A firm that rents walking aids to stroke wards wants an adjustable knee-ankle-foot brace, starting with the right leg in the larger size. Each unit gets a new patient every few weeks, so it is sweated in, wiped with disinfectant and refitted constantly. The therapist must set length and leg shape on the spot, by hand. The knee's locked angle and the ankle's limits are prescription settings, so a key is fine there. Cuff linings must come off for washing. As patients improve, everything above the knee has to come off without tools and leave a short brace that can still be set for height. It mustn't latch back on the wrong way round.

Wearers are 1.5 to 1.8 m tall and up to 80 kg, with feet of 250 to 270 mm. Ankle to knee runs from 370 to 440 mm, in steps of 10 mm. Legs are 105 to 130 mm wide at the calf, 135 to 160 mm just above the knee and 160 to 185 mm higher up, with another 15 mm of adjustment front to back at each place. The knee should lock by itself when the wearer stands up, release with the fingers, and stay free if the therapist wants that. The locked angle goes from straight to 55 degrees in steps of 10 or finer. Locked, it holds 33 N m. Unlocked, it bends at least 90 degrees for sitting. The ankle moves at least 20 degrees each way, each limit set separately, and can be locked upright. It takes 65 N m, and the toes mustn't drop in swing. Keep the brace under 3.2 kg.

We'll build 120 a year. We're a small metalworking shop with two people at the bench, and we can carry only a few small, simple dedicated tools.

The designer's answer:

## What the leg does to the brace

Nothing is driven; the wearer's leg moves it. Four cases size the structure:

- Ankle stop: 65 N m. At the ball of the foot, 158 mm ahead, that is 65/0.158 = 410 N.
- Calf: the same moment presses on the cuff, which at its lowest setting is 254 mm above the ankle, with 65/0.254 = 256 N.
- Locked knee: 33 N m, or 16.5 N m a side.
- Length slides: if the weight comes onto the bars, 800/2 = 400 N a side.

A fifth case hides in the fitting. Widening a cuff by 15 mm moves each side bar by 7.5 mm. At the lowest calf setting that is a lean of atan(7.5/254) = 1.7 degrees, opposite on the two sides.

## Where the load and the adjustment go

| Choice | Taken | Rejected, and why |
|---|---|---|
| Structure | A bar on each side | One outer bar: 65 N m on a 16 x 5 mm section (213 mm³) is 305 MPa, and it also twists, as the leg lies beside it |
| Holding a length | Spring pin in a row of holes | Friction clamp: at 0.15 on two faces, 400 N needs 1,330 N of squeeze from a hand lever, and the two sides are hard to set alike |
| Length travel | Two slides, ankle to calf cuff and calf cuff to knee | One slide at the knee: with the thigh part off, the short brace couldn't be set for height |
| Knee hinge | Spherical bearings | Plain pins fixed to leaning bars point 3.4 degrees apart and fight each other as the knee bends |
| Cuffs | Overlapping halves | One-piece shells: a set of sizes to stock, and no fitting at the bedside |

The lower slide gives -10 to +20 mm, the upper -40 to +10 mm. From 416 mm with both slides at 0, ankle to knee covers 366 to 446 mm.

## One latch, thirteen times

Six latches set depth, three width and four height. A 4 mm plunger stands 2.75 mm deep in the bar and lifts 3.5 mm; 400 N shears it at 400/12.6 = 32 MPa. The lower height latches have longer plungers with 5 mm pins, which reach through to the ankle bar. Each cap overhangs its 18 mm housing by 2.5 mm a side, so fingers get under it. Twisted, it stays up and frees both hands.

The ankle bar and the knee bar run in separate lanes of one sleeve, so they can pass each other. The ankle bar keeps at least 65 mm in its lane. The knee bars end in 30 degree ramps, so the thigh module clicks in with a push. Their holes lie 1 mm forward of centre. Turned round, hole and pin are 2 mm apart with 0.2 mm of clearance, so they can't latch.

## A knee that locks while it leans

Each knee turns on a bought 8 x 19 x 12 mm spherical bearing. Two balls always share one line. The fork leaves 2 mm beside the bar and 3 mm beside the dial for the lean.

A steel dial is pinned to the knee bar by a shoulder screw, through one of five holes in the dial and one of three in the bar. Pitches of 27 and 36 degrees give 9 degree steps from 0 to 63. The screw sits 16 mm from the axis: 16.5/0.016 = 1,030 N, or 53 MPa in its shoulder.

The dial's nose meets the fork's floor as the extension stop. A ring drops over the nose to lock it, with 16.5/0.028 = 590 N across it. Flutes let the ring fall freely over its lower 12 mm; lifted the full 19 mm, it rests on a ball plunger and the knee stays free.

## Ankle stops that also lift the toes

Each stainless ankle body forks over the stirrup's arm. Four stop pins stand on the stirrup's shoulders, each backed by an M8 screw. One hinge takes 32.5 N m at 11.3 mm, or 2,900 N. On a 6 mm crown, 4 mm wide, that is about 2.1 GPa of contact pressure, hence hardened 420. The bush bears on a 3.5 mm land, so that it can rock: 2,900/(8 x 3.5) = 104 MPa, at rest. A fork play of 0.5 mm across the 14 mm flange allows 2 degrees of lean; 1.7 is needed.

The rear pins carry springs of 8.9 N/mm. With the screws right out, the pair gives 1.0 N m at neutral, while foot and shoe weigh about 1.06 N m (1.8 kg at 60 mm). Half a turn in gives 1.13 N m and costs about 3 degrees of toe-down range.

The stirrup runs forward to the ball of the foot, so the printed foot plate lies on steel. At its 38 mm waist, 410 N x 121 mm over 158 mm³ is 314 MPa.

The ankle bars see about 160 MPa at their lower screw holes, every step. That is well above the fatigue strength of 6061, so they are 7075. But that bears only about 160 MPa too, smooth and dry, so their life with holes, laser-cut edges and sweat must be worked out before release; they may have to be thicker.

## What each piece is made of

| Pieces | Material | Process, and what it asks |
|---|---|---|
| Ankle and knee bars | Aluminium 7075-T6 | Laser-cut; ankle bars cranked, knee bars laser-marked, reamed and ramped |
| Uprights, half bands, block plates, loops | Aluminium 6061-T6 | Laser-cut in constant thickness; thigh uprights cranked, bands rolled |
| Shank sleeves, width keepers | Aluminium 6063-T6 | Sawn from profile and bored, sleeves also milled; constant section |
| Stirrup | Stainless 420 | Laser-cut, bent, milled, hardened; bush seats ground in line |
| Ankle bodies, knee heads, lock rings | Stainless 303 | Milled; ring broached |
| Dials, nut plates | Stainless 304 | Laser-cut, then reamed or tapped |
| Pivots, plungers; stop pins; bushes | Stainless 303; 420; phosphor bronze | Turned |
| Thigh blocks; calf blocks | Acetal; aluminium 6061-T6 | Milled in two set-ups |
| Width studs | Acetal | Turned |
| Latch caps | Acetal | Moulded: 13 x 120 = 1,560 a year |
| Latch springs; ankle springs | Stainless 304; spring steel | Coiled |
| Cuff shells | ABS | Cut flat, bent hot |
| Heel cup | ASA | Printed on its flat foot plate |
| Midsole; insole, collar, pads | Foam | Milled; cut from sheet, with recesses milled in the insole |
| Outsole; straps; flap and tabs | Rubber; webbing; leather | Cut |

Bearings, screws, rivets, dowels, ball plungers and the lace dial are bought. There is no wiring. A 1 mm lace runs from the dial on the instep to an eyelet on each side of the heel cup.

## Building and refitting

Bushes go into the stirrup, the heel cup is riveted on, then insole, collar, flap, midsole and outsole follow. Each shank side is built on the bench and pinned to the stirrup; pins, springs and set screws drop in from above. The calf cuff comes next. The thigh module is built separately and plugs in last.

Cuff pads hold by hook patches and peel off for washing. The bands come off once their depth stop screws are backed out with a key.

## Check against the brief

| Target | Verdict |
|---|---|
| Ankle to knee 370 to 440 mm | Met: 366 to 446 mm, steps of 10 |
| Wearers from 1.5 m | Not shown for the thigh: the upper cuff's inner edge is always 290 mm above the knee axis; to be checked against short wearers' groin height, and lowered if it touches |
| Leg widths | Met one by one: 104 to 134, 133 to 163 and 157 to 187 mm inside the pads; not in every mix, see below |
| Depth 15 mm | Met: 20 mm |
| Feet to 270 mm | Met: about 280 mm inside |
| Length and shape set by hand | Met; knee angle and ankle limits take a key |
| Short brace, not reversible | Met |
| Knee locks, releases, stays free | By geometry; the ring's drop on leaning bars is to be tested |
| Locked angle to 55 degrees | Met: 63, steps of 9; past 9 not for standing on, which the firm has yet to accept |
| Bend 90 degrees | Met: 120 with both height slides at 0 and the cuffs shallowest, about 95 with the knee lowest and the cuffs deepest |
| Knee 33 N m, ankle 65 N m | Sized for both; stop contact and bush to be tested, the ankle bars' fatigue to be worked out |
| Ankle 20 degrees each way, lockable | Met: 25, or about 22 toes-down with the springs set; screws 5.5 mm in lock it |
| Toe lift | Not met: the springs may not last and have to be worked out again; the present ones just do it on paper, with half a turn of preload |
| Under 3.2 kg | Open until it is weighed: 2.5 kg budgeted, about 2.9 kg from the pieces' volumes |
| Washable linings | Met |
| Sweat and disinfectant | Not met while the ankle springs can rust; to be tested once they are stainless. Alcohol wipes can crack the flexed ABS shells: the firm must name its disinfectant, and the sheet may have to change |
| 120 a year, few tools | Tools: one mould, two profile dies, a broach and cutting dies, besides bench jigs and forms. Output not shown: the hours for two people have still to be added up |

These are the weak spots, and all of them stay open:

- With no help from the muscles, full weight reaches 33 N m at about 11 degrees of bend, and about 33 x sin 31.5°/sin 5.5° = 180 N m at 63 degrees. Deeper locked angles are not for standing on, and a stronger knee wouldn't change that: the upper cuff alone would press on the thigh with 180/0.276 = 650 N. But the knee locks there by itself, so a lasting mark beside each setting screw, and the instructions, forbid standing at settings past 9 degrees. Two lines, 0.3 mm deep, stand on each knee bar for 0 and 9 degrees, and a notch in the dial's rim must point at one of them. Below them the laser writes NO STANDING PAST 9°, too shallow to be modelled. The firm must still say whether that is guard enough; if not, the knee needs a device that keeps the rings from locking there by themselves.
- If the cuffs' widths zigzag up the leg, with the two thigh cuffs at opposite ends of their range, the dial's nose rubs in its fork. The thigh bars then lean atan(15/139) = 6 degrees, and the fork has room for 5. The brief doesn't rule such legs out, so the fork needs more room, or the firm must say which widths go together.
- Using the full 50 degree ankle sweep on every step would, by estimate, slightly exceed the springs' fatigue limit. A broken spring drops the toes and can trip the wearer, so both must be worked out again, in stainless wire and for the full sweep; they may need longer channels, in taller ankle bodies.
- The ankle springs aren't stainless, so disinfectant will find them first. Rust can jam a lock ring's ball or weaken a knee's screw, so the screws and ball plungers are stainless, the shoulder screws in hardened 17-4 PH. Ankle and shoulder screws turn in threads that are stainless too, and are greased so that they don't seize.

The model that follows still has the present springs and ankle bars. They hold up its release, since a broken one can end in a fall.

design.py (build123d, millimetres) builds the pieces and their assembly, and ends with product, the parts list, where each made piece names the folder of its shop programs. Its other words: bodies: what moves as one, the first standing still; joins: how the copies of a body hold; joints: a tree, each at 0 in the pose drawn; after: joints that move first; holds_by: the pair that keeps a setting, or hand, or load; stops: copies that meet at the end of a range; followers: pushed along until they touch; springs: their two ends; cables: drawn only; order: each copy with the way it comes from, and how far; show: about six seconds of the product at work; stands: false if it is held, hung or bolted down; in_place: wound, tied or threaded where it sits; carries: the load of its use; yearly: how many are made in a year; spec: the ratings, loads, sizes and flows of such a product; drives: what moves each axis; tolerances: datums, sizes and fits that matter, by piece. Part 1 of 3:

FILE: design.py
"""Tool-free adjustable knee-ankle-foot orthosis: long brace, large size, right leg.
X forward, Z up; the outer side of the leg is -Y. "Out" is the distance from the leg's middle plane."""

import math
from collections import namedtuple

from build123d import *


OUTER, INNER = -1, 1
SIDES = (OUTER, INNER)
UP = (Align.CENTER, Align.CENTER, Align.MIN)
DOWN = (Align.CENTER, Align.CENTER, Align.MAX)

# Skeleton
ANKLE_Z = 90
SHANK = 416  # ankle axis to knee axis
KNEE_BACK = 7  # the knee axis lies behind the shank bars
KNEE_SET = 9  # the dial holds the knee bent so far
KNEE_BEND = 120
CALF_UP = 264  # ankle axis to calf band
LOWER_UP, UPPER_UP = 137, 276  # knee axis to the thigh bands
THIGH_AHEAD = 5  # knee axis to the thigh uprights
BAR_W, BAR_T = 18, 5
BAR_PAST = 28  # an upright's round end above its band
CRANK_R = 25
STEP = 10  # pitch of the rows of latch holes for height and depth
PLAY = 0.25  # each side of a sliding bar or band
OVERRUN = 0.5  # a slide meets its stop so far past its last hole

# Latch, measured outward from the face of the bar that it locks
LATCH_LEN, LATCH_W, LATCH_H = 26, 23, 11
BOSS_W = 18  # the housing is narrower than its cap, so that two fingers get under it
LATCH_LIFT = 3.5
PIN_D, PIN_LEN, PIN_HOLE = 4, 3, 4.2
LONG_PIN_D, LONG_PIN_HOLE = 5, 5.2
FLANGE_D, FLANGE_T, FLANGE_LEAD = 8.9, 1.5, 0.4
FLANGE_BORE, FLANGE_ROOM = 9, 9.4  # one piece guides the flange; a housing that is screwed over it leaves room
FLANGE_TOP = PLAY + FLANGE_T
FLANGE_STOP = FLANGE_TOP + LATCH_LIFT
SHANK_D, SHANK_LEN, SHANK_HOLE = 3, 8, 2.92
STEM_D, STEM_BORE = 5.6, 6.2
SPRING_OD, SPRING_WIRE, SPRING_FREE, SPRING_COILS = 7.6, 0.6, 11.5, 3
SPRING_BORE, SPRING_SEAT = 8, 9.5
CAP_T, CAP_END_T, SKIRT_T, SKIRT_H, CAP_DRAFT = 2.2, 4, 1.8, 3.2, 1
LATCH_SCREW = 8.5  # the housing's screws, each side of the plunger

# Bands and their blocks
BAND_H, BAND_T, BAND_R = 30, 3, 28
BAND_NOSE, BAND_NOSE_R = 65, 8
BAND_DROP, DROP_FROM, DROP_TO, DROP_R = 24, -34, -77, 36  # the upper band falls toward the inner side
BAND_WAY = BAND_T + 2 * PLAY
BAND_HOLE, BAND_END_R = 4.4, 3
DEPTH_HOLES, DEPTH_OFF = 3, 130
DEPTH_OUT = (DEPTH_HOLES - 1) * STEP
DEPTH_STOP, NOTCH_DEEP = (28, -13.5), 3.5  # a set screw in the block stands in a notch of the band's edge
DEPTH_STOP_LEN, DEPTH_STOP_TURNS = 10, 7
WIDTH_STEP, WIDTH_STEPS = 7.5, 2  # each way from the middle hole, at which the side bars stand unbent
WIDTH_OUT = WIDTH_STEPS * WIDTH_STEP
WIDTH_TONGUE = 8  # at the widest, the inner half reaches at least so far past the plunger
STUD_D, STUD_HEAD, STUD_BORE, STUD_END = 6.2, (11, 1.8), 3.2, 5.5  # on the end of one half band, in a slot of the other
STUD_NECK, STUD_SINK = PLAY + BAND_T + 0.15, 0.2
TAB_LEN, TAB_H = 4, 4
CORNER_HOLE_D, CORNER_HOLE_ANGLE, WINDOW_HOLE = 3, 50, 21
TICK_W, TICK_LEN, TICK_DEEP, TICK_BEHIND = 0.3, 14, 0.3, 3  # the depth scale: at each hole one more tick shows behind the block
BLOCK_LEN, BLOCK_W, BLOCK_COVER, BLOCK_R = 30, 44, 3.5, 3
BLOCK_LATCH = 37
BLOCK_END = BLOCK_LATCH + LATCH_LEN / 2
RAIL_H, WINDOW_R = 10.5, 2.2
BLOCK_POCKETS, POCKET_W, POCKET_DEEP = [((37, 11), 22), ((40, -11), 16)], 8, 5  # middle and length; they lighten the block from inside
PLATE_T, PLATE_PAST, PLATE_WINDOW = 2, 1, (52, 25)
PLATE_SCREWS, PLATE_SCREW_Y, BLOCK_TAP = (-12.1, 12.1, 44), 18.6, 8.5  # the plate ties both walls of the bar's channel
PLATE_HOLES = [(x, y) for x in PLATE_SCREWS for y in (-PLATE_SCREW_Y, PLATE_SCREW_Y)]
KEEPER_WALL = 2.2
KEEPER_SINK = 0.75  # its screw heads lie so far under the face

# Cuffs, about the middle of their uprights
SHELL_T, SHELL_H, PAD_T = 1.5, 52, 6
PAD_LAP, PAD_GAP = 50, 0.5  # a pad's ends lie over each other under the strap, and pay out as the cuff grows
SHELL_LAP, SHELL_R = 80, 5  # the halves slide over each other behind the leg as the width grows
FLAT_REAR, FLAT_FRONT = -16, 24  # the flat sides that lie on the block plates
LOOP_ANGLE, LOOP_FLAT = 30, 18
STRAP_W, STRAP_T, STRAP_RIVET, STRAP_BACK = 38, 2, 9, 55  # its rivets so far from its end; it folds back to this angle
LOOP_T, LOOP_RIM, LOOP_SLOT, LOOP_FOLD, LOOP_RIVET = 2, 4, 4, 23.5, 7
FOLD_IN = 1.7  # a strap's fold has its centre so far inside the loop's bar
RIVET_Z, RIVET_HOLE = 11, 4.2
WIDE_RIVET_HEAD, WASHER_D, WASHER_T, WASHER_HOLE = (11, 1), 12, 1, 4.3  # a rivet's tubular end is rolled over an ISO 7093 washer, never onto plastic
STRAP_GRIP = STRAP_T + SHELL_T + WASHER_T
Cuff = namedtuple("Cuff", "side band_rear rear front pad_low pad_rise pad_high strap_z strap_from wrap drop keeper_y stud_y tab")
CALF = Cuff(side=67, band_rear=69, rear=59, front=69, pad_low=-30, pad_rise=0, pad_high=35, strap_z=0, strap_from=33, wrap=55, drop=0, keeper_y=12.5, stud_y=-22, tab=(TAB_LEN, TAB_H))
LOWER = Cuff(side=81.5, band_rear=84, rear=74, front=89, pad_low=-39, pad_rise=10, pad_high=39, strap_z=-3, strap_from=33, wrap=55, drop=0, keeper_y=-17.5, stud_y=34.5, tab=(TAB_LEN, 6))
UPPER = Cuff(side=93.5, band_rear=94, rear=84, front=97, pad_low=-69, pad_rise=8, pad_high=None, strap_z=-40, strap_from=21, wrap=78, drop=BAND_DROP, keeper_y=-22.5, stud_y=46.5, tab=(15, 7))
CUFFS = (CALF, LOWER, UPPER)
WING = [(0, 8), (30, 8), (60, 12), (120, 12), (150, 18), (180, 36), (202, 60), (218, 84), (232, 88), (270, 87), (295, 84), (305, 77), (318, 46), (343, 12), (360, 8)]  # bearing from the front, height
WING_CENTRE, WING_RIM = 6, 2  # the pad shows round the upper shell

# Shank slides
KNEE_BAR_T = 4
KNEE_BAR_IN = CALF.side + PLATE_T + BAND_WAY + PLAY
KNEE_BAR_OUT = KNEE_BAR_IN + KNEE_BAR_T
SLEEVE_WEB, SLEEVE_WALL, PROFILE_R = 1.4, 2, 2.5
ANKLE_BAR_W = 16
ANKLE_LANE = KNEE_BAR_T + SLEEVE_WEB + 2 * PLAY  # the ankle bar lies so far inside the knee bar's outer face
LOW_LATCH, HIGH_LATCH = 154, 220  # above the ankle axis
CALF_DOWN, CALF_RAISE = 10, 20
KNEE_DOWN, KNEE_RAISE, KNEE_OFF = 40, 10, 90
ANKLE_BAR_TOP, ANKLE_BAR_STOP = 226, 197
KEY_AHEAD = 1  # the knee latches and their holes lie forward, so the thigh module doesn't latch back to front
KNEE_STOP = (-4, LOW_LATCH + LATCH_SCREW)  # this screw of the sleeve is longer, and meets a step in the knee bar's end
KNEE_BAR_STEP = (-2, KNEE_STOP[1] + 1.5 + KNEE_DOWN + OVERRUN)
KNEE_BAR_END = HIGH_LATCH - KNEE_RAISE - 9.5
RAMP_DEEP, RAMP_ANGLE = 3, 30  # the knee bar's end lifts the plunger as it goes in

# Pivots
PIVOT_D, PIVOT_PLAY = 8, 0.05
PIVOT_PRESS = 0.03  # in the outer cheek, so that the pin turns only in its bearing
PIVOT_THREAD, PIVOT_SCREW_LEN, PIVOT_TAP = 5, 6, 8.5
PIVOT_FLOAT = 0.1  # at the ankle the screw seats on the pivot's end, so it can't pinch the fork
BUSH_D, BUSH_PRESS = 10, 0.04
BUSH_FLANGE_D, BUSH_PROUD, BUSH_EDGE = 14, 0.5, 0.2  # its flange and its far end both stand proud, and run on the cheeks
# The ankle aligns itself to the side bars, which lean as the cuffs change width: its bush bears on a short land between two bell mouths, and lets the body rock 2 degrees each way
ANKLE_BORE, BELL_LEN, BELL_D, ANKLE_FORK_PLAY = 8.1, 0.75, 8.3, 0.5
LEAD_IN = 0.3
DOWEL_PRESS = 0.02  # dowel holes are made with undersize reamers
DRIVER_W, DRIVER_DEEP = 1.2, 1.3
# Each knee turns on a spherical plain bearing, so the two share one axis, through both balls, at every cuff width; the forks leave room for 5 degrees of lean each way
RACE_D, RACE_W, BALL_D, BALL_W, BALL_PLAY = 19, 9, 15.88, 12, 0.03  # ISO 12240-1, series K, bore 8
RACE_SEAT, RACE_SLIP = RACE_D - DOWEL_PRESS, RACE_D + 0.03  # the race is pressed into the dial; the knee bar turns on it as the dial is set
COLLAR_D, COLLAR_PROUD, COLLAR_EDGE, PIVOT_SHORT = 10, 1, 0.1, 0.3  # the knee's pivot ends short of its screw, which clamps the ball between the pivot's collar and the inner cheek

# Knee, about its axis: x forward, y up the thigh
DIAL_R, DIAL_T, FAN_R = 17.5, 4, 4.2
NOSE_HEEL, NOSE_R, NOSE_RELIEF, NOSE_LAND = 2, 0.8, 0.5, 7
NOSE_PLAY = 0.2  # the lock face stands back, so that the ring drops over a leaning nose
DIAL_CIRCLE, DIAL_PITCH, DIAL_HOLES, DIAL_MOST = 16, 27, 5, 63
BAR_HOLE_FIRST, BAR_HOLE_PITCH, BAR_HOLES = 10, 36, 3  # a vernier to the dial's holes
SETTING_D, SETTING_PLAY, SETTING_THREAD, SETTING_TIP = 5, 0.03, 4, 5  # a shoulder screw: its ground shoulder fits reamed holes in dial and bar
SETTING_HEAD, SETTING_FLOAT = (8, 2.5, 2.5), 0.1  # head, its height, socket; it stands clear of the dial, so that the dial can't work it loose
NUT_T, NUT_RIM, NUT_SCREWS = 4, 3.7, [(7.5, -21), (17, -17.5)]
SETTING_SHANK = KNEE_BAR_T + DIAL_T + SETTING_FLOAT
SETTING_LEN = SETTING_SHANK + SETTING_TIP
DIAL_PIN, DIAL_PIN_R, DIAL_PIN_ANGLE = (3, 8), 13.5, 130  # runs in a slot of the bar, and stops the dial at its first and last setting
STAND_ANGLES, STAND_AT, STAND_NOTCH, STAND_LINE = (0, 9), -64, 0.7, (3, 0.5)  # the wearer may stand only if the notch in the dial's rim points at one of the knee bar's two lines
HEAD_W, CHEEK_R = 16, 11
HEAD_REAR, HEAD_FRONT = THIGH_AHEAD - HEAD_W / 2, THIGH_AHEAD + HEAD_W / 2
KNEE_CHEEK = 2
KNEE_FORK = BALL_W + COLLAR_PROUD
HEAD_T = KNEE_FORK + 2 * KNEE_CHEEK
HEAD_IN = KNEE_BAR_OUT - BALL_W / 2 - KNEE_CHEEK
HEAD_OUT = HEAD_IN + HEAD_T
FLOOR_REAR, FLOOR_FRONT = 22, 32  # the fork's sloping floor
RING_SEAT, RING_H, RING_WALL, RING_LUG, RING_PLAY = 21, 12, 2.4, 4, 0.08
DETENT_UP = 38
JAM_RECESS = 12  # in the head's inner face, down to the detent's jam screw
FLUTE_D, FLUTE_DEEP, FLUTE_FROM, FLUTE_RAMP = 4, 0.9, 5, 30  # in the ring, which falls freely over the lower 12 mm of its way
TONGUE_FROM, LAP_FROM, LAP_TO, TONGUE_TIP = 46, 52, 86, 8  # the tongue tapers behind the upright, as its moment falls
LAP_SCREWS, LAP_PINS, LAP_PIN = (64, 74), (57, 81), (4, 10)  # the dowels carry the knee's moment
LAP_PIN_HOLE, DIAL_PIN_HOLE = LAP_PIN[0] - DOWEL_PRESS, DIAL_PIN[0] - DOWEL_PRESS
RING_LIFT = LAP_FROM - RING_SEAT - RING_H
KNEE_PIVOT_HEAD = (16, 3)
KNEE_BAR_R = 17.5
KNEE_BAR_FRONT = [(16, -81), (23.5, -44), (20.5, 2)]
KNEE_BAR_REAR = [(-2, -82), (3.5, -46), (-1, -21)]
KNEE_LOOP_AT, KNEE_LOOP_TILT, KNEE_LOOP_SCREW = (13, -46), 8, 6
KNEE_LOOP_REAR, KNEE_LOOP_FOLD, KNEE_LOOP_H = -5, 19.5, 42
KNEE_STRAP_W, KNEE_STRAP_AHEAD, KNEE_STRAP_R = 25, 35, 8
KNEE_STRAP_TAIL, KNEE_STRAP_SEWN = 85, 35  # across the front: the outer end is pulled tight and pressed shut, the inner end is sewn down
KNEE_STRAP_SPAN = KNEE_STRAP_AHEAD - 1.5 * STRAP_T - 0.2
KNEE_PAD = (110, 36, 12)  # sewn behind the strap: length, height, corner radius
LOW_CRANK, HIGH_CRANK = (88, 114), (165, 229)

# Ankle, about its axis: x forward, y up
ANKLE_SWING = 25
STIRRUP_OUT, STIRRUP_T, STIRRUP_R = 55, 5, 8
ARM_T, ARM_FROM, ARM_RUNOUT = 4, 8, 2  # above the foot bed the arms are milled thinner on their inner faces, to suit the forks
ARM_IN, ARM_OUT = STIRRUP_OUT - ARM_T / 2, STIRRUP_OUT + ARM_T / 2
BODY_R, BODY_W, BODY_H, BODY_T, BODY_CORNER = 15, 37, 35, 13, 2
ANKLE_CHEEK_IN, ANKLE_FORK_TOP = 4.6, 9
ANKLE_FORK = ARM_T + 2 * BUSH_PROUD + ANKLE_FORK_PLAY
CHANNEL_Z = ANKLE_CHEEK_IN + ANKLE_FORK / 2
BODY_IN = STIRRUP_OUT - CHANNEL_Z
SEAT_FROM, SEAT_DEEP, SEAT_R, SEAT_SCREWS = 12, 4, 2.2, (18, 29)
CHANNEL_X, CHANNEL_SPLAY, CHANNEL_D, CHANNEL_END = 11.5, 2, 6.8, -6.5
SEAT_PLAY, SEAT_TAP, CHANNEL_TAP = 0.1, 7.2, 20
STOP_D, STOP_HEAD_T, STOP_SHANK_D = 6.6, 1.5, 4  # the rear pin has a head and a shank for its spring
SET_SCREW_D, SET_SCREW_PITCH, SET_SCREW_LEN, SET_SCREW_TIP = 8, 1.25, 20, 29
ASSIST_OD, ASSIST_WIRE, ASSIST_FREE, ASSIST_COILS = 6.6, 1.2, 34.5, 15  # the two rear springs, of peened and preset music wire, lift the toes, and more firmly as their set screws go in
ANKLE_PIVOT_HEAD = (11, 2.6)
RECESS_UP, RECESS_DEEP = 6, 2.5  # the inner face steps back, for the pivot screw's head and the ankle bone
TONGUE_R, SHOULDER, NECK_W, NECK_DOWN, STIRRUP_W = 7.5, 14.4, 20, 15, 29
CROWN, CROWN_R, CROWN_ROOT = Vector(11, -8), 6, 1  # each shoulder is crowned, and meets its pin's flat end along a line
SHANK_PLATE_END, SHANK_PLATE_ASIDE = 155, -10  # it reaches the ball of the foot
SHANK_PLATE_WIDE, SHANK_PLATE_R, SHANK_PLATE_FLARE = (70, 38, 13), (16, 48, 5.5), 22  # at its root, its waist and its tip; the flare's length
HEEL_BAY, HEEL_BAY_R = 15, 24  # the cross bar's rear edge is cut away where it carries nothing
STIRRUP_RIVETS = [(-7, -29), (-7, 29), (132, -8.4), (147, -9.5)]
SIGHT_HOLES, SIGHT_D = (177, 187, 197), 3  # in the calf upright
ANKLE_CRANK = (44, 126)

# Shoe, on its foot bed
BED_Z, BED_SLOPE = 25, 2.5
SOLE = [(-58, 0), (-45, -32), (-10, -45), (50, -52), (112, -62), (158, -59), (200, -44), (227, -24), (235, -3), (226, 20), (198, 35), (140, 41), (95, 41), (50, 44), (-10, 45), (-45, 32)]
OUTSOLE_T, OUTSOLE_IN, ROCKER_FROM, ROCKER_R = 2, 1, 170, 600
FOOT_PLATE_T, FOOT_PLATE_END = 3, 158
INSOLE_T, INSOLE_IN = 5, 2
CUP_WALL, CUP_END = 2.4, 57
CUP = [(-1, -55, 42), (10, -55, 42), (23, -49.5, 40.5), (36, -47.5, 39), (56, -52.5, 39), (80, -59, 39)]  # height, rear, half width
CUP_RIM = [(-64, 70), (-46, 59), (-26, 42), (-8, 37), (15, 41), (36, 37), (51, 22), (CUP_END, -5)]
CUP_RIM_FALL = 0.1  # toward the inner side
EYELET_AT, EYELET_D, EYELET_BOSS = (27, 16), 2, 9
LINER_T, LINER_LEAN, LINER_FLAT = 6, 15, 8
LINER = [(0, -12, 8), (22, -3, 36), (42, 12, 60), (61, 18, 62)]  # along it to the middle, lower and upper edge
FLAP_T, FLAP_AT, FLAP_SLOPE, FLAP_END = 2, (43, -3, 83), 11, 9
FLAP_ARCS = [((-40, -34), -20), ((-10, -50), -50), ((10, -30), -30), ((31, -27), -14)]
FLAP = [(-91, 60, 88), (-80, 50, 90), (-62, 26, 76), (-45, 6, 63), (-28, -2, 58), (0, 3, 58), (20, 3, 62), (36, 20, 80), (51, 56, 104), (64, 86, 117), (75, 94, 116)]  # from the crest, rear and front edge
TABS = {OUTER: (111, -62), INNER: (138, 41)}
TAB_W, TAB_TIP, TAB_UP, TAB_FOOT, TAB_R, TAB_RIVET_UP, TAB_RIVET_IN = 46, 16, 17, 44, 2, 8, 31
FLAT_RIVET_HEAD, ROLLED_END, RIVET_BEDDED = (7.5, 1), (6.5, 1), 1  # DIN 7338, 4 mm; setting draws the head flush into leather
# The tabs lie flush in the insole, on its foam. Their rivets only hold them down: under the foot they sink with the leather, through the foot plate into rooms in the midsole
TAB_Z, TAB_RIVET_HOLE, TAB_RIVET_ROOM = INSOLE_T - FLAP_T, 4.5, (14, 5)
TAB_GRIP, FLAP_GRIP = INSOLE_T - RIVET_BEDDED + FOOT_PLATE_T + WASHER_T, 2 * FLAP_T - ROLLED_END[1] / 2
LACE_DIAL_AT, LACE_BASE, LACE_KNOB = 33, (26, 6), (24, 7)

# Standard parts
BUTTON = {3: (5.7, 1.65, 2), 4: (7.6, 2.2, 2.5), 5: (9.5, 2.75, 3)}  # ISO 7380: head, its height, socket
SUNK = {3: (6.72, 2), 4: (8.96, 2.5)}  # ISO 10642: head, socket
FLANGED_BUTTON = (6.9, 0.5)  # ISO 7380-2 M3: flange, its thickness
CAP_HEAD = (5.5, 3, 2.5)  # ISO 4762 M3: head, its height, socket
CLEAR = {3: 3.4, 4: 4.2, 5: 5.2}
DETENT_D, DETENT_LEN, DETENT_BALL, DETENT_STROKE = 4, 9, 2.5, 0.8
JAM_LEN = 5  # a set screw is tightened against the back of the ball plunger, and keeps its setting


def polar(r, degrees):
    return Vector(r * math.cos(math.radians(degrees)), r * math.sin(math.radians(degrees)))


class Run:
    """The middle line of a bent strip in the XY plane. A step is a straight length, or (radius, degrees to the left)."""

    def __init__(self, start, heading, steps):
        self.legs, self.length, point = [], 0, Vector(start)
        for step in steps:
            radius, turn = step if isinstance(step, tuple) else (0, 0)
            size = radius * math.radians(abs(turn)) if turn else step
            self.legs.append((self.length, size, point, heading, math.copysign(radius, turn)))
            self.length += size
            point, heading = self.at(self.length), heading + turn

    @classmethod
    def round_arcs(cls, arcs, first, last, lead, tail):
        """Taut round (centre, radius) arcs, a negative radius to the right, between two headings and two straight ends."""
        heading, steps = first, [lead] * bool(lead)
        for (a, ra), after in zip(arcs, [*arcs[1:], None]):
            new, straight = last, tail
            if after:
                gap = Vector(after[0]) - Vector(a)
                new = math.degrees(math.atan2(gap.Y, gap.X) - math.asin((after[1] - ra) / gap.length))
                straight = math.sqrt(gap.length**2 - (after[1] - ra) ** 2)
            hand = math.copysign(1, ra)
            steps += [(abs(ra), hand * ((hand * (new - heading)) % 360))] + [straight] * bool(straight)
            heading = new
        return cls(Vector(arcs[0][0]) - polar(arcs[0][1], first + 90) - polar(lead, first), first, steps)

    def leg(self, s):
        return next((leg for leg in reversed(self.legs) if leg[0] <= s), self.legs[0])

    def heading(self, s):
        start, _, _, heading, radius = self.leg(s)
        return heading + (math.degrees((s - start) / radius) if radius else 0)

    def at(self, s, left=0, z=0):
        start, _, point, heading, radius = self.leg(s)
        way = polar(radius, heading + 90) - polar(radius, self.heading(s) + 90) if radius else polar(s - start, heading)
        return point + way + polar(left, self.heading(s) + 90) + Vector(0, 0, z)

    def plane(self, s, left=0, z=0):
        """Tangent to the strip, its normal to the right."""
        return Plane(self.at(s, left, z), polar(1, self.heading(s)), polar(1, self.heading(s) - 90))

    def section(self, thick, first=0, last=None):
        last = self.length if last is None else last
        with BuildSketch() as sketch:
            with BuildLine():
                for left in (thick / 2, -thick / 2):
                    for start, size, _, _, radius in self.legs:
                        a, b = max(start, first), min(start + size, last)
                        if b - a > 1e-6 and radius:
                            ThreePointArc(self.at(a, left), self.at((a + b) / 2, left), self.at(b, left))
                        elif b - a > 1e-6:
                            Line(self.at(a, left), self.at(b, left))
                for end in (first, last):
                    Line(self.at(end, thick / 2), self.at(end, -thick / 2))
            make_face()
        return sketch.sketch

    def trim(self, thick, edges, pitch=4.5):
        """What stays of the strip if edges(s) gives its lower and upper edge."""
        count, frames = round(self.length / pitch), []
        for k in range(count + 1):
            s = (self.length + 1) * k / count - 0.5
            low, high = edges(s)
            frames.append(Wire.make_polygon([self.at(s, left, z) for left, z in ((-thick, low), (thick, low), (thick, high), (-thick, high))]))
        return Solid.make_loft(frames)


def faired(rows, x):
    """The other columns at x, on curves through the rows that never overshoot them."""
    x = min(max(x, rows[0][0]), rows[-1][0])
    k = min(sum(row[0] <= x for row in rows), len(rows) - 1) - 1
    span = rows[k + 1][0] - rows[k][0]
    t, out = (x - rows[k][0]) / span, []
    for column in range(1, len(rows[0])):
        rates = [(b[column] - a[column]) / (b[0] - a[0]) for a, b in zip(rows, rows[1:])]
        slopes = [rates[0], *(2 * p * q / (p + q) if p * q > 0 else 0 for p, q in zip(rates, rates[1:])), rates[-1]]
        out.append((1 - t) ** 2 * ((1 + 2 * t) * rows[k][column] + t * span * slopes[k]) + t * t * ((3 - 2 * t) * rows[k + 1][column] + (t - 1) * span * slopes[k + 1]))
    return out


def crank(span, offset):
    """Two bends and a slant that set a bar aside over a span."""
    radius = CRANK_R + BAR_T / 2
    slant = math.sqrt(span**2 + offset**2 - 4 * radius * offset)
    angle = math.degrees(math.atan2(2 * radius, slant) - math.atan2(2 * radius - offset, span))
    return [(radius, angle), slant, (radius, -angle)]


def near(shapes, *points):
    return [shapes.sort_by_distance(point)[0] for point in points]


# ---------------------------------------------------------------- latch


def latch_bore(flange_d, flange_from):
    """The stepped bore for flange, spring and stem."""
    with BuildPart() as bore:
        for d, top in ((flange_d, FLANGE_STOP), (SPRING_BORE, SPRING_SEAT), (STEM_BORE, LATCH_H)):
            with Locations((0, 0, flange_from)):
                Cylinder(d / 2, top - flange_from, align=UP)
    return bore.part


def plunger(pin_d, deeper):
    with BuildPart() as part:
        with Locations((0, 0, PLAY - deeper)):
            Cylinder(FLANGE_D / 2, FLANGE_T + deeper, align=UP)
            chamfer(part.edges().sort_by(Axis.Z)[0], FLANGE_LEAD)
            Cylinder(pin_d / 2, PIN_LEN, align=DOWN)
        with Locations((0, 0, FLANGE_TOP)):
            Cylinder(SHANK_D / 2, SHANK_LEN, align=UP)  # knurled
        ends = part.edges().filter_by(GeomType.CIRCLE).sort_by(Axis.Z)
        chamfer([ends[0], ends[-1]], LEAD_IN)
    return part.part


def make_plunger():
    return plunger(PIN_D, 0)


def make_long_plunger():
    return plunger(LONG_PIN_D, ANKLE_LANE)


def make_latch_cap():
    """A hollowed finger rest; its skirts straddle the housing and keep it square, or stand on it and keep it lifted."""
    inside, lean = LATCH_LEN / 2 + PLAY, math.tan(math.radians(CAP_DRAFT))
    half = inside + SKIRT_T
    with BuildPart() as cap:
        with BuildSketch(Plane.XY.offset(LATCH_H)):
            RectangleRounded(2 * half, LATCH_W, 1)
        extrude(amount=CAP_END_T, taper=CAP_DRAFT)
        with BuildSketch(Plane.XZ):
            with BuildLine():
                hollow = ThreePointArc((1.5 - half, LATCH_H + CAP_END_T), (0, LATCH_H + CAP_T), (half - 1.5, LATCH_H + CAP_END_T))
                Line(hollow @ 0, hollow @ 1)
            make_face()
        extrude(amount=LATCH_W, both=True, mode=Mode.SUBTRACT)
        with BuildSketch(Plane.XY.offset(LATCH_H)):
            with GridLocations(2 * inside + SKIRT_T, 0, 2, 1):
                Rectangle(SKIRT_T, LATCH_W - 2)
        extrude(amount=-SKIRT_H, taper=CAP_DRAFT)
        with Locations((0, 0, FLANGE_TOP)):
            Cone(STEM_D / 2 - lean * (LATCH_H - FLANGE_TOP) / 2, STEM_D / 2, LATCH_H - FLANGE_TOP, align=UP)
            Cylinder(SHANK_HOLE / 2, SHANK_LEN + 0.6, align=UP, mode=Mode.SUBTRACT)
    return cap.part


def coil(outer, wire, length):
    with BuildPart() as spring:
        Cylinder(outer / 2, length, align=UP)
        Cylinder(outer / 2 - wire, length, align=UP, mode=Mode.SUBTRACT)
    return spring.part


def make_latch_spring():
    return coil(SPRING_OD, SPRING_WIRE, SPRING_SEAT - FLANGE_TOP)


# ---------------------------------------------------------------- bands


def bar_room(cuff):
    """Depth of the bar's channel in a block; on the calf the knee bar slides under the upright."""
    return BAND_WAY + PLAY + BAR_T + (KNEE_BAR_T + PLAY) * (cuff is CALF)


def band_block(cuff):
    """Stands on its plate: x along the band, z outward."""
    face, waist = BAND_WAY - PLAY, BLOCK_LATCH - LATCH_LEN / 2
    with BuildPart() as block:
        with BuildSketch():
            with Locations((-BLOCK_LEN / 2, 0)):
                RectangleRounded(BLOCK_LEN / 2 + BLOCK_END, BLOCK_W, BLOCK_R, align=(Align.MIN, Align.CENTER))
        extrude(amount=bar_room(cuff) + BLOCK_COVER)
        with Locations((BLOCK_LEN / 2, 0, RAIL_H)):
            Box(BLOCK_END, BLOCK_W, LATCH_H, align=(Align.MIN, Align.CENTER, Align.MIN), mode=Mode.SUBTRACT)
        with Locations((BLOCK_LATCH, 0, face)):
            Box(LATCH_LEN, BOSS_W, LATCH_H, align=UP)
        Box(4 * BLOCK_END, BAND_H + 2 * PLAY, BAND_WAY, align=UP, mode=Mode.SUBTRACT)
        Box(BAR_W + 2 * PLAY, BLOCK_W, bar_room(cuff), align=UP, mode=Mode.SUBTRACT)
        with BuildSketch():
            with Locations(((BLOCK_LEN / 2 + waist) / 2, 0)):
                RectangleRounded(waist - BLOCK_LEN / 2, BAND_H + 2 * PLAY, WINDOW_R)
        extrude(amount=RAIL_H, mode=Mode.SUBTRACT)
        with BuildSketch(Plane.XY.offset(BAND_WAY)):
            for middle, long in BLOCK_POCKETS:
                with Locations(middle):
                    RectangleRounded(long, POCKET_W, WINDOW_R)
        extrude(amount=POCKET_DEEP, mode=Mode.SUBTRACT)
        Cylinder(CLEAR[4] / 2, 2 * LATCH_H, align=UP, mode=Mode.SUBTRACT)
        add(latch_bore(FLANGE_BORE, 0).moved(Pos(BLOCK_LATCH, 0, face)), mode=Mode.SUBTRACT)
        with Locations(PLATE_HOLES):
            Cylinder(1.5, BLOCK_TAP, align=UP, mode=Mode.SUBTRACT)
        with Locations(DEPTH_STOP):
            Cylinder(1.5, RAIL_H, align=UP, mode=Mode.SUBTRACT)
    return block.part


def make_thigh_block():
    return band_block(LOWER)


def make_calf_block():
    return band_block(CALF)


def make_block_plate():
    with BuildPart() as plate:
        with BuildSketch():
            with Locations((BLOCK_END, 0)):
                RectangleRounded(PLATE_PAST + BLOCK_LEN / 2 + BLOCK_END, BLOCK_W, BLOCK_R, align=(Align.MAX, Align.CENTER))
            with Locations(PLATE_HOLES):
                Circle(CLEAR[3] / 2, mode=Mode.SUBTRACT)
            with Locations(((BLOCK_END - BLOCK_LEN / 2) / 2, 0)):
                RectangleRounded(*PLATE_WINDOW, 2 * BLOCK_R, mode=Mode.SUBTRACT)
        extrude(amount=-PLATE_T)
    return plate.part


def band_out(cuff):
    return cuff.side + PLATE_T + BAND_WAY - PLAY


def keeper_x(cuff):
    """The rear face of the inner half band."""
    return -cuff.band_rear + BAND_T + PLAY


def back_x(cuff, side):
    """The middle of a half band behind the leg."""
    return (keeper_x(cuff) if side == INNER else -cuff.band_rear) + BAND_T / 2


def on_back(cuff, side, y):
    """There, with x across the leg and z forward."""
    return Plane((back_x(cuff, side), y, -cuff.drop), (0, 1, 0), (1, 0, 0))


def slotted_half(cuff):
    """The stud stands on the other half, as far from the keeper as the back allows, so that the slide doesn't cock."""
    return OUTER if cuff.stud_y < cuff.keeper_y else INNER


def band_end(cuff, side):
    if side == INNER:
        return min(cuff.keeper_y - WIDTH_OUT - WIDTH_TONGUE, cuff.stud_y - STUD_END)
    return max(cuff.keeper_y + LATCH_LEN / 2, cuff.stud_y + STUD_END)


def band_run(cuff, side):
    """From the nose round the corner to the end behind the leg."""
    radius, y = BAND_R + BAND_T / 2, band_out(cuff) - BAND_T / 2
    return Run((BAND_NOSE, side * y), 180, [BAND_NOSE - back_x(cuff, side) - radius, (radius, side * 90), y - radius - side * band_end(cuff, side)])


def band_z(cuff, side):
    return -cuff.drop * (side == INNER)


def half_band(cuff, side):
    run, z, back = band_run(cuff, side), band_z(cuff, side), -cuff.drop
    kinks = [(DROP_FROM, z), (DROP_TO, back)] if z != back else []
    line = [(BAND_NOSE, z), *kinks, (-cuff.band_rear - 1, back)]
    with BuildPart() as band:
        extrude(run.section(BAND_T), 2 * BAND_H, both=True, dir=(0, 0, 1))
        with BuildSketch(Plane.XZ) as view:
            Polygon(*[(x, y + BAND_H / 2) for x, y in line], *[(x, y - BAND_H / 2) for x, y in line[::-1]], align=None)
            fillet(view.vertices().group_by(Axis.X)[-1], BAND_NOSE_R)
            if kinks:
                fillet(view.vertices().filter_by_position(Axis.X, DROP_TO, DROP_FROM), DROP_R)
            with Locations((-BLOCK_LEN / 2 - OVERRUN, z)):  # stops the band at its block
                RectangleRounded(cuff.tab[0], BAND_H / 2 + cuff.tab[1], 1.5, align=(Align.MAX, Align.MIN))
            with Locations((DEPTH_STOP[0] + DEPTH_OUT / 2, z + side * BAND_H / 2)):
                RectangleRounded(DEPTH_OUT + 2 * OVERRUN + 3, 2 * NOTCH_DEEP, 1, mode=Mode.SUBTRACT)
        extrude(amount=2 * cuff.side, both=True, mode=Mode.INTERSECT)
        fillet(near(band.edges(), *(run.at(run.length, z=back + half) for half in (-BAND_H / 2, BAND_H / 2))), BAND_END_R)
        for place, d in cut_holes(cuff, side) + jig_holes(cuff, side):
            with Locations(place):
                Cylinder(d / 2, 2 * BAND_T, mode=Mode.SUBTRACT)
        if side == slotted_half(cuff):
            with BuildSketch(on_back(cuff, side, cuff.stud_y)):
                SlotOverall(2 * (WIDTH_OUT + OVERRUN) + STUD_D, STUD_D + 2 * PLAY)
            extrude(amount=BAND_T, both=True, mode=Mode.SUBTRACT)
        if side == OUTER:
            with Locations(depth_ticks(cuff)):
                Box(TICK_W, 2 * TICK_DEEP, TICK_LEN, mode=Mode.SUBTRACT)
    return band.part


def depth_ticks(cuff):
    """On the outer half band's face."""
    return [Vector(k * STEP - BLOCK_LEN / 2 - TICK_BEHIND, -band_out(cuff)) for k in range(DEPTH_HOLES)]


def cut_holes(cuff, side):
    """The rows for the latches, the hole in the block's window, and the small hole in the corner."""
    run, z = band_run(cuff, side), band_z(cuff, side)
    holes = [(run.plane(BAND_NOSE - BLOCK_LATCH - k * STEP, z=z), BAND_HOLE) for k in range(DEPTH_HOLES)]
    holes.append((run.plane(BAND_NOSE - WINDOW_HOLE, z=z), BAND_HOLE))
    if side == INNER:
        holes += [(on_back(cuff, side, cuff.keeper_y + k * WIDTH_STEP), BAND_HOLE) for k in range(-WIDTH_STEPS, WIDTH_STEPS + 1)]
    elif not cuff.drop:
        holes.append((run.plane(run.legs[1][0] + run.legs[1][1] * CORNER_HOLE_ANGLE / 90), CORNER_HOLE_D))
    return holes


def jig_holes(cuff, side):
    """The plunger's guide, and the threads for keeper and stud."""
    holes = [(cuff.keeper_y + shift, 3 if shift else FLANGE_BORE) for shift in (-LATCH_SCREW, 0, LATCH_SCREW) if side == OUTER]
    if side != slotted_half(cuff):
        holes.append((cuff.stud_y, 3))
    return [(on_back(cuff, side, y), d) for y, d in holes]


def make_outer_calf_band():
    return half_band(CALF, OUTER)


def make_inner_calf_band():
    return half_band(CALF, INNER)


def make_outer_lower_band():
    return half_band(LOWER, OUTER)


def make_inner_lower_band():
    return half_band(LOWER, INNER)


def make_outer_upper_band():
    return half_band(UPPER, OUTER)


def make_inner_upper_band():
    return half_band(UPPER, INNER)


def make_width_stud():
    """Guides the half bands on each other, and stops them at the narrowest and the widest setting."""
    d, high = STUD_HEAD
    with BuildPart() as stud:
        Cylinder(STUD_D / 2, STUD_NECK, align=UP)
        with Locations((0, 0, STUD_NECK)):
            Cylinder(d / 2, high, align=UP)
        with Locations((0, 0, STUD_NECK + high)):
            CounterSinkHole(STUD_BORE / 2, SUNK[3][0] / 2 + STUD_SINK, STUD_NECK + high, 90)
    return stud.part


def keeper_section():
    """Across the two half bands: x across, y outward."""
    with BuildSketch() as section:
        RectangleRounded(BAND_H + 2 * PLAY + 2 * KEEPER_WALL, 2 * (BAND_T + PLAY + KEEPER_WALL), PROFILE_R)
        RectangleRounded(BOSS_W, LATCH_H, 1, align=(Align.CENTER, Align.MIN))
        Rectangle(BAND_H + 2 * PLAY, 2 * (BAND_T + PLAY), mode=Mode.SUBTRACT)
    return section.sketch


def make_width_keeper():
    """A length of profile along x, bored from inside for the plunger."""
    with BuildPart() as keeper:
        extrude(Plane.YZ * keeper_section(), LATCH_LEN / 2, both=True)
        add(latch_bore(FLANGE_ROOM, -LATCH_LEN), mode=Mode.SUBTRACT)
        with Locations((-LATCH_SCREW, 0, LATCH_H), (LATCH_SCREW, 0, LATCH_H)):
            CounterSinkHole(CLEAR[3] / 2, SUNK[3][0] / 2 + KEEPER_SINK, LATCH_H - PLAY, 90)
    return keeper.part


# ---------------------------------------------------------------- cuffs


def cuff_arcs(cuff, outside, under=0):
    """The four corners of a cuff, from the inner front round the back, on a line so far outside its shell; under sets the back in."""
    front, rear = cuff.front + SHELL_T - FLAT_FRONT, cuff.rear + FLAT_REAR - under
    return [((x, way * (cuff.side - r)), r + outside) for x, way, r in ((FLAT_FRONT, 1, front), (FLAT_REAR, 1, rear), (FLAT_REAR, -1, rear), (FLAT_FRONT, -1, front))]


def shell_run(cuff, side):
    """The inner half ends straight across the back, with room to close up; the outer half laps round the outside of it."""
    over, under = cuff_arcs(cuff, -SHELL_T / 2), cuff_arcs(cuff, -SHELL_T / 2, SHELL_T)
    (corner, radius), across = under[1], under[1][0][1] - over[2][0][1] - WIDTH_OUT
    if side == INNER:
        return Run.round_arcs(under[:2], 180 - LOOP_ANGLE, 270, LOOP_FLAT, across)
    return Run.round_arcs([(corner, radius + SHELL_T), *over[2:]], 270 - math.degrees((SHELL_LAP - across) / radius), cuff.wrap, 0, 0)


def pad_run(cuff):
    """From the tongue, which lies inside the other end, round the back to the front."""
    ((x, y), radius), *arcs = cuff_arcs(cuff, -SHELL_T - PAD_T / 2, SHELL_T)
    inside = PAD_T + PAD_GAP
    tongue = [((x, -y), radius - inside), ((x, y + inside), radius - inside)]
    return Run.round_arcs(tongue + arcs, 90 - math.degrees((PAD_LAP - 2 * y) / (radius - inside)), 90, 0, 2 * y)


def wing(point):
    bearing = math.degrees(math.atan2(point.Y, point.X - WING_CENTRE)) % 360
    return faired(WING, bearing)[0]


def hem(cuff, point):
    """A pad's lower edge, which rises toward the inner side."""
    return cuff.pad_low + cuff.pad_rise * (1 + point.Y / cuff.side) / 2


def loop_plane(cuff):
    """On the outside of the shell's inner end: x toward the front, z outward."""
    place = shell_run(cuff, INNER).plane(LOOP_FLAT, -SHELL_T / 2, cuff.strap_z)
    return Plane(place.origin, -place.x_dir, place.z_dir)


def cuff_rivets(cuff):
    """Under the heads of the two rivets of the strap, then of the two of the loop."""
    outer, inner = (shell_run(cuff, side) for side in SIDES)
    start, _, _, _, radius = outer.legs[-1]
    spots = ((outer, start + radius * math.radians(cuff.strap_from) + STRAP_RIVET, STRAP_T), (inner, LOOP_FLAT - LOOP_RIVET, LOOP_T))
    return [run.plane(s, -SHELL_T / 2 - thick, cuff.strap_z + z) for run, s, thick in spots for z in (-RIVET_Z, RIVET_Z)]


def shell_screws(cuff, side):
    """The four round the upright hold the shell as well as the plate."""
    return [Plane((x, side * (cuff.side - SHELL_T), band_z(cuff, side) + z), (1, 0, 0), (0, -side, 0)) for x, z in PLATE_HOLES[:4]]


def cuff_shell(cuff, side):
    run = shell_run(cuff, side)

    def edges(s):
        return (-SHELL_H / 2, SHELL_H / 2) if cuff.pad_high else (hem(cuff, run.at(s)) + WING_RIM, wing(run.at(s)))

    with BuildPart() as shell:
        if cuff.pad_high is None:
            extrude(run.section(SHELL_T), 100, both=True, dir=(0, 0, 1))
            add(run.trim(SHELL_T, edges), mode=Mode.INTERSECT)
        else:
            extrude(run.section(SHELL_T), SHELL_H / 2, both=True, dir=(0, 0, 1))
        fillet(near(shell.edges(), *(run.at(s, z=z) for s in (0, run.length) for z in edges(s))), SHELL_R)
        with Locations(shell_screws(cuff, side)):
            Cylinder(CLEAR[3] / 2, 4 * SHELL_T, mode=Mode.SUBTRACT)
        with Locations(cuff_rivets(cuff)[:2] if side == OUTER else cuff_rivets(cuff)[2:]):
            Cylinder(RIVET_HOLE / 2, 8 * SHELL_T, mode=Mode.SUBTRACT)
    return shell.part


def cuff_pad(cuff):
    run = pad_run(cuff)
    with BuildPart() as pad:
        extrude(run.section(PAD_T).moved(Pos(0, 0, cuff.pad_low)), (cuff.pad_high or 100) - cuff.pad_low, dir=(0, 0, 1))
        if cuff.pad_rise:
            add(run.trim((PAD_T + 0.8 * PAD_GAP) / 2, lambda s: (hem(cuff, run.at(s)), 2 * cuff.pad_high if cuff.pad_high else wing(run.at(s)) + WING_RIM)), mode=Mode.INTERSECT)
    return pad.part


def strap_run(cuff):
    """From its rivets across the front, through the loop and back on itself."""
    under, over = cuff_arcs(cuff, STRAP_T / 2), cuff_arcs(cuff, 1.5 * STRAP_T + 0.2)
    fold = loop_plane(cuff).from_local_coords((LOOP_FOLD, 0, LOOP_T / 2))
    arcs = [under[3], under[0], ((fold.X, fold.Y), -1.5 * STRAP_T), (over[0][0], -over[0][1]), (over[3][0], -over[3][1])]
    return Run.round_arcs(arcs, cuff.strap_from, 180 + STRAP_BACK, 0, 0)


def cuff_strap(cuff):
    with BuildPart() as strap:
        extrude(strap_run(cuff).section(STRAP_T).moved(Pos(0, 0, cuff.strap_z)), STRAP_W / 2, both=True, dir=(0, 0, 1))
        with Locations(cuff_rivets(cuff)[:2]):
            Cylinder(RIVET_HOLE / 2, 3 * STRAP_T, mode=Mode.SUBTRACT)
    return strap.part


def make_outer_calf_shell():
    return cuff_shell(CALF, OUTER)


def make_inner_calf_shell():
    return cuff_shell(CALF, INNER)


def make_outer_lower_shell():
    return cuff_shell(LOWER, OUTER)


def make_inner_lower_shell():
    return cuff_shell(LOWER, INNER)


def make_outer_upper_shell():
    return cuff_shell(UPPER, OUTER)


def make_inner_upper_shell():
    return cuff_shell(UPPER, INNER)


def make_calf_pad():
    return cuff_pad(CALF)


def make_lower_pad():
    return cuff_pad(LOWER)


def make_upper_pad():
    return cuff_pad(UPPER)


def make_calf_strap():
    return cuff_strap(CALF)


def make_lower_strap():
    return cuff_strap(LOWER)


def make_upper_strap():
    return cuff_strap(UPPER)

def webbing_loop(rear, fold, height, webbing, holes, hole_d):
    bar = fold - FOLD_IN
    with BuildPart() as loop:
        with BuildSketch():
            with Locations((rear, 0)):
                RectangleRounded(bar + LOOP_RIM - rear, height, LOOP_RIM - 1, align=(Align.MIN, Align.CENTER))
            with Locations((bar - LOOP_SLOT / 2, 0)):
                RectangleRounded(LOOP_SLOT, webbing + 2, 1, mode=Mode.SUBTRACT)
            with Locations(holes):
                Circle(hole_d / 2, mode=Mode.SUBTRACT)
        extrude(amount=LOOP_T)
    return loop.part


def make_strap_loop():
    return webbing_loop(0, LOOP_FOLD, STRAP_W + 2 + 2 * LOOP_RIM, STRAP_W, [(LOOP_RIVET, -RIVET_Z), (LOOP_RIVET, RIVET_Z)], RIVET_HOLE)


def make_knee_loop():
    return webbing_loop(KNEE_LOOP_REAR, KNEE_LOOP_FOLD, KNEE_LOOP_H, KNEE_STRAP_W, [(0, -KNEE_LOOP_SCREW), (0, KNEE_LOOP_SCREW)], CLEAR[3])


def knee_strap_run():
    """Across the shin under the kneecap; each end goes out through its loop and folds back over the front."""
    y, fold, outer = KNEE_BAR_IN - LOOP_T / 2, 1.5 * STRAP_T, KNEE_STRAP_R + KNEE_STRAP_AHEAD - STRAP_T / 2 - KNEE_STRAP_SPAN
    corner = (KNEE_STRAP_SPAN - KNEE_STRAP_R, KNEE_STRAP_R + fold - y)
    end = [(corner, -outer), ((KNEE_LOOP_FOLD, -y), -fold), (corner, KNEE_STRAP_R)]
    arcs = end + [((a, -b), r) for (a, b), r in end[::-1]]
    return Run.round_arcs(arcs, 270, 270, KNEE_STRAP_TAIL, KNEE_STRAP_SEWN)


def make_knee_strap():
    with BuildPart() as strap:
        extrude(knee_strap_run().section(STRAP_T), KNEE_STRAP_W / 2, both=True, dir=(0, 0, 1))
    return strap.part


def make_knee_pad():
    with BuildPart() as pad:
        with BuildSketch():
            RectangleRounded(*KNEE_PAD)
        extrude(amount=PAD_T)
    return pad.part


# ---------------------------------------------------------------- bars


def upright_out(cuff):
    return cuff.side + PLATE_T + bar_room(cuff)


def thigh_run(side):
    """Along x from the knee axis; y is out."""
    first, second, third = HEAD_OUT + BAR_T, upright_out(LOWER), upright_out(UPPER)
    top = UPPER_UP + band_z(UPPER, side) + BAR_PAST
    steps = [LOW_CRANK[0] - LAP_FROM, *crank(LOW_CRANK[1] - LOW_CRANK[0], second - first), HIGH_CRANK[0] - LOW_CRANK[1], *crank(HIGH_CRANK[1] - HIGH_CRANK[0], third - second), top - HIGH_CRANK[1]]
    return Run((LAP_FROM, first - BAR_T / 2), 0, steps)


def thigh_taps(side):
    return [*((x, HEAD_OUT + BAR_T, 5) for x in LAP_SCREWS), (LOWER_UP, upright_out(LOWER), 4), (UPPER_UP + band_z(UPPER, side), upright_out(UPPER), 4)]


THIGH_PINS = [(x, HEAD_OUT + BAR_T, LAP_PIN_HOLE) for x in LAP_PINS]


def thigh_upright(side):
    with BuildPart() as bar:
        extrude(thigh_run(side).section(BAR_T), BAR_W / 2, both=True, dir=(0, 0, 1))
        fillet(bar.edges().filter_by(Axis.Y).group_by(Axis.X)[-1], BAR_W / 2 - 1)
        for x, y, d in thigh_taps(side) + THIGH_PINS:
            with Locations(Plane.XZ.offset(-y) * Pos(x, 0)):
                Cylinder(d / 2, 2 * BAR_T, mode=Mode.SUBTRACT)
    return bar.part


def make_outer_thigh_upright():
    return thigh_upright(OUTER)


def make_inner_thigh_upright():
    return thigh_upright(INNER)


SLEEVE_FROM, SLEEVE_TO = LOW_LATCH - LATCH_LEN / 2, HIGH_LATCH + LATCH_LEN / 2
SHANK_BORES = [(KEY_AHEAD, HIGH_LATCH), (0, LOW_LATCH)]  # forward, and up from the ankle axis
SLEEVE_SCREWS = [(0, LOW_LATCH - LATCH_SCREW), (0, HIGH_LATCH - LATCH_SCREW), (0, HIGH_LATCH + LATCH_SCREW), KNEE_STOP]
CALF_TAPS = [((0, CALF_UP), 4), *((point, 3) for point in SLEEVE_SCREWS)]
SLEEVE_IN = -ANKLE_LANE - BAR_T - PLAY - SLEEVE_WALL
STOP_SLOT_AT = ANKLE_BAR_STOP + (CALF_DOWN - CALF_RAISE) / 2
STOP_SLOT = (CALF_DOWN + CALF_RAISE + 2 * OVERRUN + CAP_HEAD[0], CAP_HEAD[0] + 2 * PLAY)


def make_calf_upright():
    """Flat: x forward, y up from the ankle axis."""
    with BuildPart() as bar:
        with BuildSketch() as outline:
            with Locations((0, SLEEVE_FROM)):
                Rectangle(BAR_W, CALF_UP + BAR_PAST - SLEEVE_FROM, align=(Align.CENTER, Align.MIN))
            fillet(outline.vertices().group_by(Axis.Y)[-1], BAR_W / 2 - 1)
            for point, d in [*CALF_TAPS, *(((0, y), SIGHT_D) for y in SIGHT_HOLES), *((point, FLANGE_BORE) for point in SHANK_BORES)]:
                with Locations(point):
                    Circle(d / 2, mode=Mode.SUBTRACT)
        extrude(amount=BAR_T)
    return bar.part


def sleeve_section():
    """Across the shank: one tunnel for upright and knee bar, one for the ankle bar."""
    with BuildSketch() as section:
        with Locations((0, SLEEVE_IN)):
            RectangleRounded(LATCH_W, PLAY + BAR_T + SLEEVE_WALL - SLEEVE_IN, PROFILE_R, align=(Align.CENTER, Align.MIN))
        RectangleRounded(BOSS_W, LATCH_H, 1, align=(Align.CENTER, Align.MIN))
        with Locations((0, PLAY + BAR_T)):
            Rectangle(BAR_W + 2 * PLAY, BAR_T + KNEE_BAR_T + 2 * PLAY, align=(Align.CENTER, Align.MAX), mode=Mode.SUBTRACT)
        with Locations((0, SLEEVE_IN + SLEEVE_WALL)):
            Rectangle(ANKLE_BAR_W + 2 * PLAY, BAR_T + 2 * PLAY, align=(Align.CENTER, Align.MIN), mode=Mode.SUBTRACT)
    return section.sketch


def on_sleeve(side, points, z=0):
    return [(up, side * ahead, z) for ahead, up in points]


def shank_sleeve(side):
    """Guides both bars over its whole length: x up from the ankle axis, z outward. The upright shows between its two latches."""
    with BuildPart() as sleeve:
        extrude(Plane.YZ.offset(SLEEVE_FROM) * sleeve_section(), SLEEVE_TO - SLEEVE_FROM, dir=(1, 0, 0))
        with Locations(((LOW_LATCH + HIGH_LATCH) / 2, 0, BAR_T)):
            Box(HIGH_LATCH - LOW_LATCH - LATCH_LEN, LATCH_W, LATCH_H, align=UP, mode=Mode.SUBTRACT)
        for point in on_sleeve(side, SHANK_BORES):
            add(latch_bore(FLANGE_ROOM, -LATCH_LEN).moved(Pos(point)), mode=Mode.SUBTRACT)
        with Locations(on_sleeve(side, SLEEVE_SCREWS, LATCH_H)):
            CounterSinkHole(CLEAR[3] / 2, SUNK[3][0] / 2, LATCH_H - PLAY, 90)
        with BuildSketch(Plane.XY.offset(SLEEVE_IN)):
            with Locations((STOP_SLOT_AT, 0)):
                SlotOverall(*STOP_SLOT)
        extrude(amount=SLEEVE_WALL, mode=Mode.SUBTRACT)
    return sleeve.part


def make_outer_shank_sleeve():
    return shank_sleeve(OUTER)


def make_inner_shank_sleeve():
    return shank_sleeve(INNER)


SEAT_OUT, LANE_OUT = BODY_IN + SEAT_DEEP, KNEE_BAR_OUT - ANKLE_LANE
HEIGHT_HOLES = [LOW_LATCH + shift for shift in range(-CALF_DOWN, CALF_RAISE + 1, STEP)]


def ankle_run():
    """Along x from the ankle axis; y is out."""
    return Run((SEAT_FROM, SEAT_OUT - BAR_T / 2), 0, [ANKLE_CRANK[0] - SEAT_FROM, *crank(ANKLE_CRANK[1] - ANKLE_CRANK[0], LANE_OUT - SEAT_OUT), ANKLE_BAR_TOP - ANKLE_CRANK[1]])


def make_ankle_bar():
    with BuildPart() as bar:
        extrude(ankle_run().section(BAR_T), ANKLE_BAR_W / 2, both=True, dir=(0, 0, 1))
        ends = bar.edges().filter_by(Axis.Y).group_by(Axis.X)
        fillet(ends[0] + ends[-1], SEAT_R + 0.3)
        with Locations(Plane.XZ.offset(BAR_T - SEAT_OUT)):
            with Locations([(x, 0) for x in SEAT_SCREWS]):
                CounterSinkHole(CLEAR[4] / 2, SUNK[4][0] / 2, BAR_T, 90)
        with Locations(Plane.XZ.offset(BAR_T - LANE_OUT)):
            with Locations([(x, 0) for x in HEIGHT_HOLES]):
                Hole(LONG_PIN_HOLE / 2, BAR_T)
            with Locations((ANKLE_BAR_STOP, 0)):
                Hole(1.5, BAR_T)
    return bar.part


KNEE_LOOP = Pos(KNEE_LOOP_AT) * Rot(0, 0, -KNEE_LOOP_TILT)
KNEE_LOOP_SCREWS = [(KNEE_LOOP * Pos(0, y)).position for y in (-KNEE_LOOP_SCREW, KNEE_LOOP_SCREW)]
VERNIER = [polar(DIAL_CIRCLE, BAR_HOLE_FIRST + k * BAR_HOLE_PITCH - 90) for k in range(BAR_HOLES)]
KNEE_ROW = [Vector(KNEE_BACK + KEY_AHEAD, HIGH_LATCH - SHANK + shift) for shift in range(-KNEE_RAISE, KNEE_DOWN + 1, STEP)]
KNEE_BAR_HOLES = [([Vector(0, 0)], RACE_SLIP), (VERNIER, SETTING_D), (KNEE_ROW, PIN_HOLE), (KNEE_LOOP_SCREWS + [Vector(point) for point in NUT_SCREWS], 3)]
RAMP_LEN = RAMP_DEEP / math.tan(math.radians(RAMP_ANGLE))


def knee_bar_blank():
    """Flat, about the knee axis; it sweeps forward under the head."""
    rear, front, end = KNEE_BACK - BAR_W / 2, KNEE_BACK + BAR_W / 2, KNEE_BAR_END - SHANK
    x, y = KNEE_BACK + KNEE_BAR_STEP[0], KNEE_BAR_STEP[1] - SHANK
    tip = [(rear, y), (x, y), (x, end), (front, end)]
    with BuildPart() as bar:
        with BuildSketch() as outline:
            Polygon(*tip, *KNEE_BAR_FRONT, polar(KNEE_BAR_R - 1, 50), (0, 0), polar(KNEE_BAR_R - 1, 235), *KNEE_BAR_REAR[::-1], align=None)
            fillet(near(outline.vertices(), *KNEE_BAR_FRONT[:2], *KNEE_BAR_REAR[:2]), 80)
            fillet(near(outline.vertices(), KNEE_BAR_FRONT[2], KNEE_BAR_REAR[2]), 6)
            fillet(near(outline.vertices(), tip[0], tip[3]), 2.5)
            fillet(near(outline.vertices(), tip[1], tip[2]), 1)
            Circle(KNEE_BAR_R)
            for points, d in KNEE_BAR_HOLES:
                with Locations(points):
                    Circle(d / 2, mode=Mode.SUBTRACT)
            arc = Edge.make_three_point_arc(*(polar(DIAL_PIN_R, DIAL_PIN_ANGLE + DIAL_MOST * k / 2) for k in range(3)))
            SlotArc(arc, DIAL_PIN[0] + 2 * PLAY, mode=Mode.SUBTRACT)
        extrude(amount=KNEE_BAR_T)
    return bar.part


def knee_bar_face(side):
    """The height of the face that looks away from the leg."""
    return KNEE_BAR_T * (side == OUTER)


def knee_bar(side):
    end, face = KNEE_BAR_END - SHANK, knee_bar_face(side)
    with BuildPart() as bar:
        add(knee_bar_blank())
        with BuildSketch(Plane.YZ):
            Polygon(*[(end, face), (end + RAMP_LEN, face), (end, face + side * RAMP_DEEP)][::side], align=None)
        extrude(amount=BAR_W, both=True, mode=Mode.SUBTRACT)
        chamfer(near(bar.edges(), (RACE_SLIP / 2, 0, KNEE_BAR_T - face)), LEAD_IN)
        with Locations([Rot(0, 0, STAND_AT + angle) * Pos(DIAL_CIRCLE + FAN_R + STAND_LINE[0] / 2, 0, face) for angle in STAND_ANGLES]):
            Box(*STAND_LINE, 2 * TICK_DEEP, mode=Mode.SUBTRACT)
    return bar.part


def make_outer_knee_bar():
    return knee_bar(OUTER)


def make_inner_knee_bar():
    return knee_bar(INNER)


# ---------------------------------------------------------------- knee


def fork_floor(x):
    return FLOOR_REAR + (FLOOR_FRONT - FLOOR_REAR) * (x - HEAD_REAR) / HEAD_W


DIAL_ROW = [polar(DIAL_CIRCLE, BAR_HOLE_FIRST + BAR_HOLE_PITCH - KNEE_SET - 90 - (k - 1) * DIAL_PITCH) for k in range(DIAL_HOLES)]
DIAL_PIN_AT = polar(DIAL_PIN_R, DIAL_PIN_ANGLE)
NOSE_FRONT = HEAD_FRONT - NOSE_PLAY
NOSE_TIP = Vector(NOSE_FRONT, fork_floor(NOSE_FRONT))
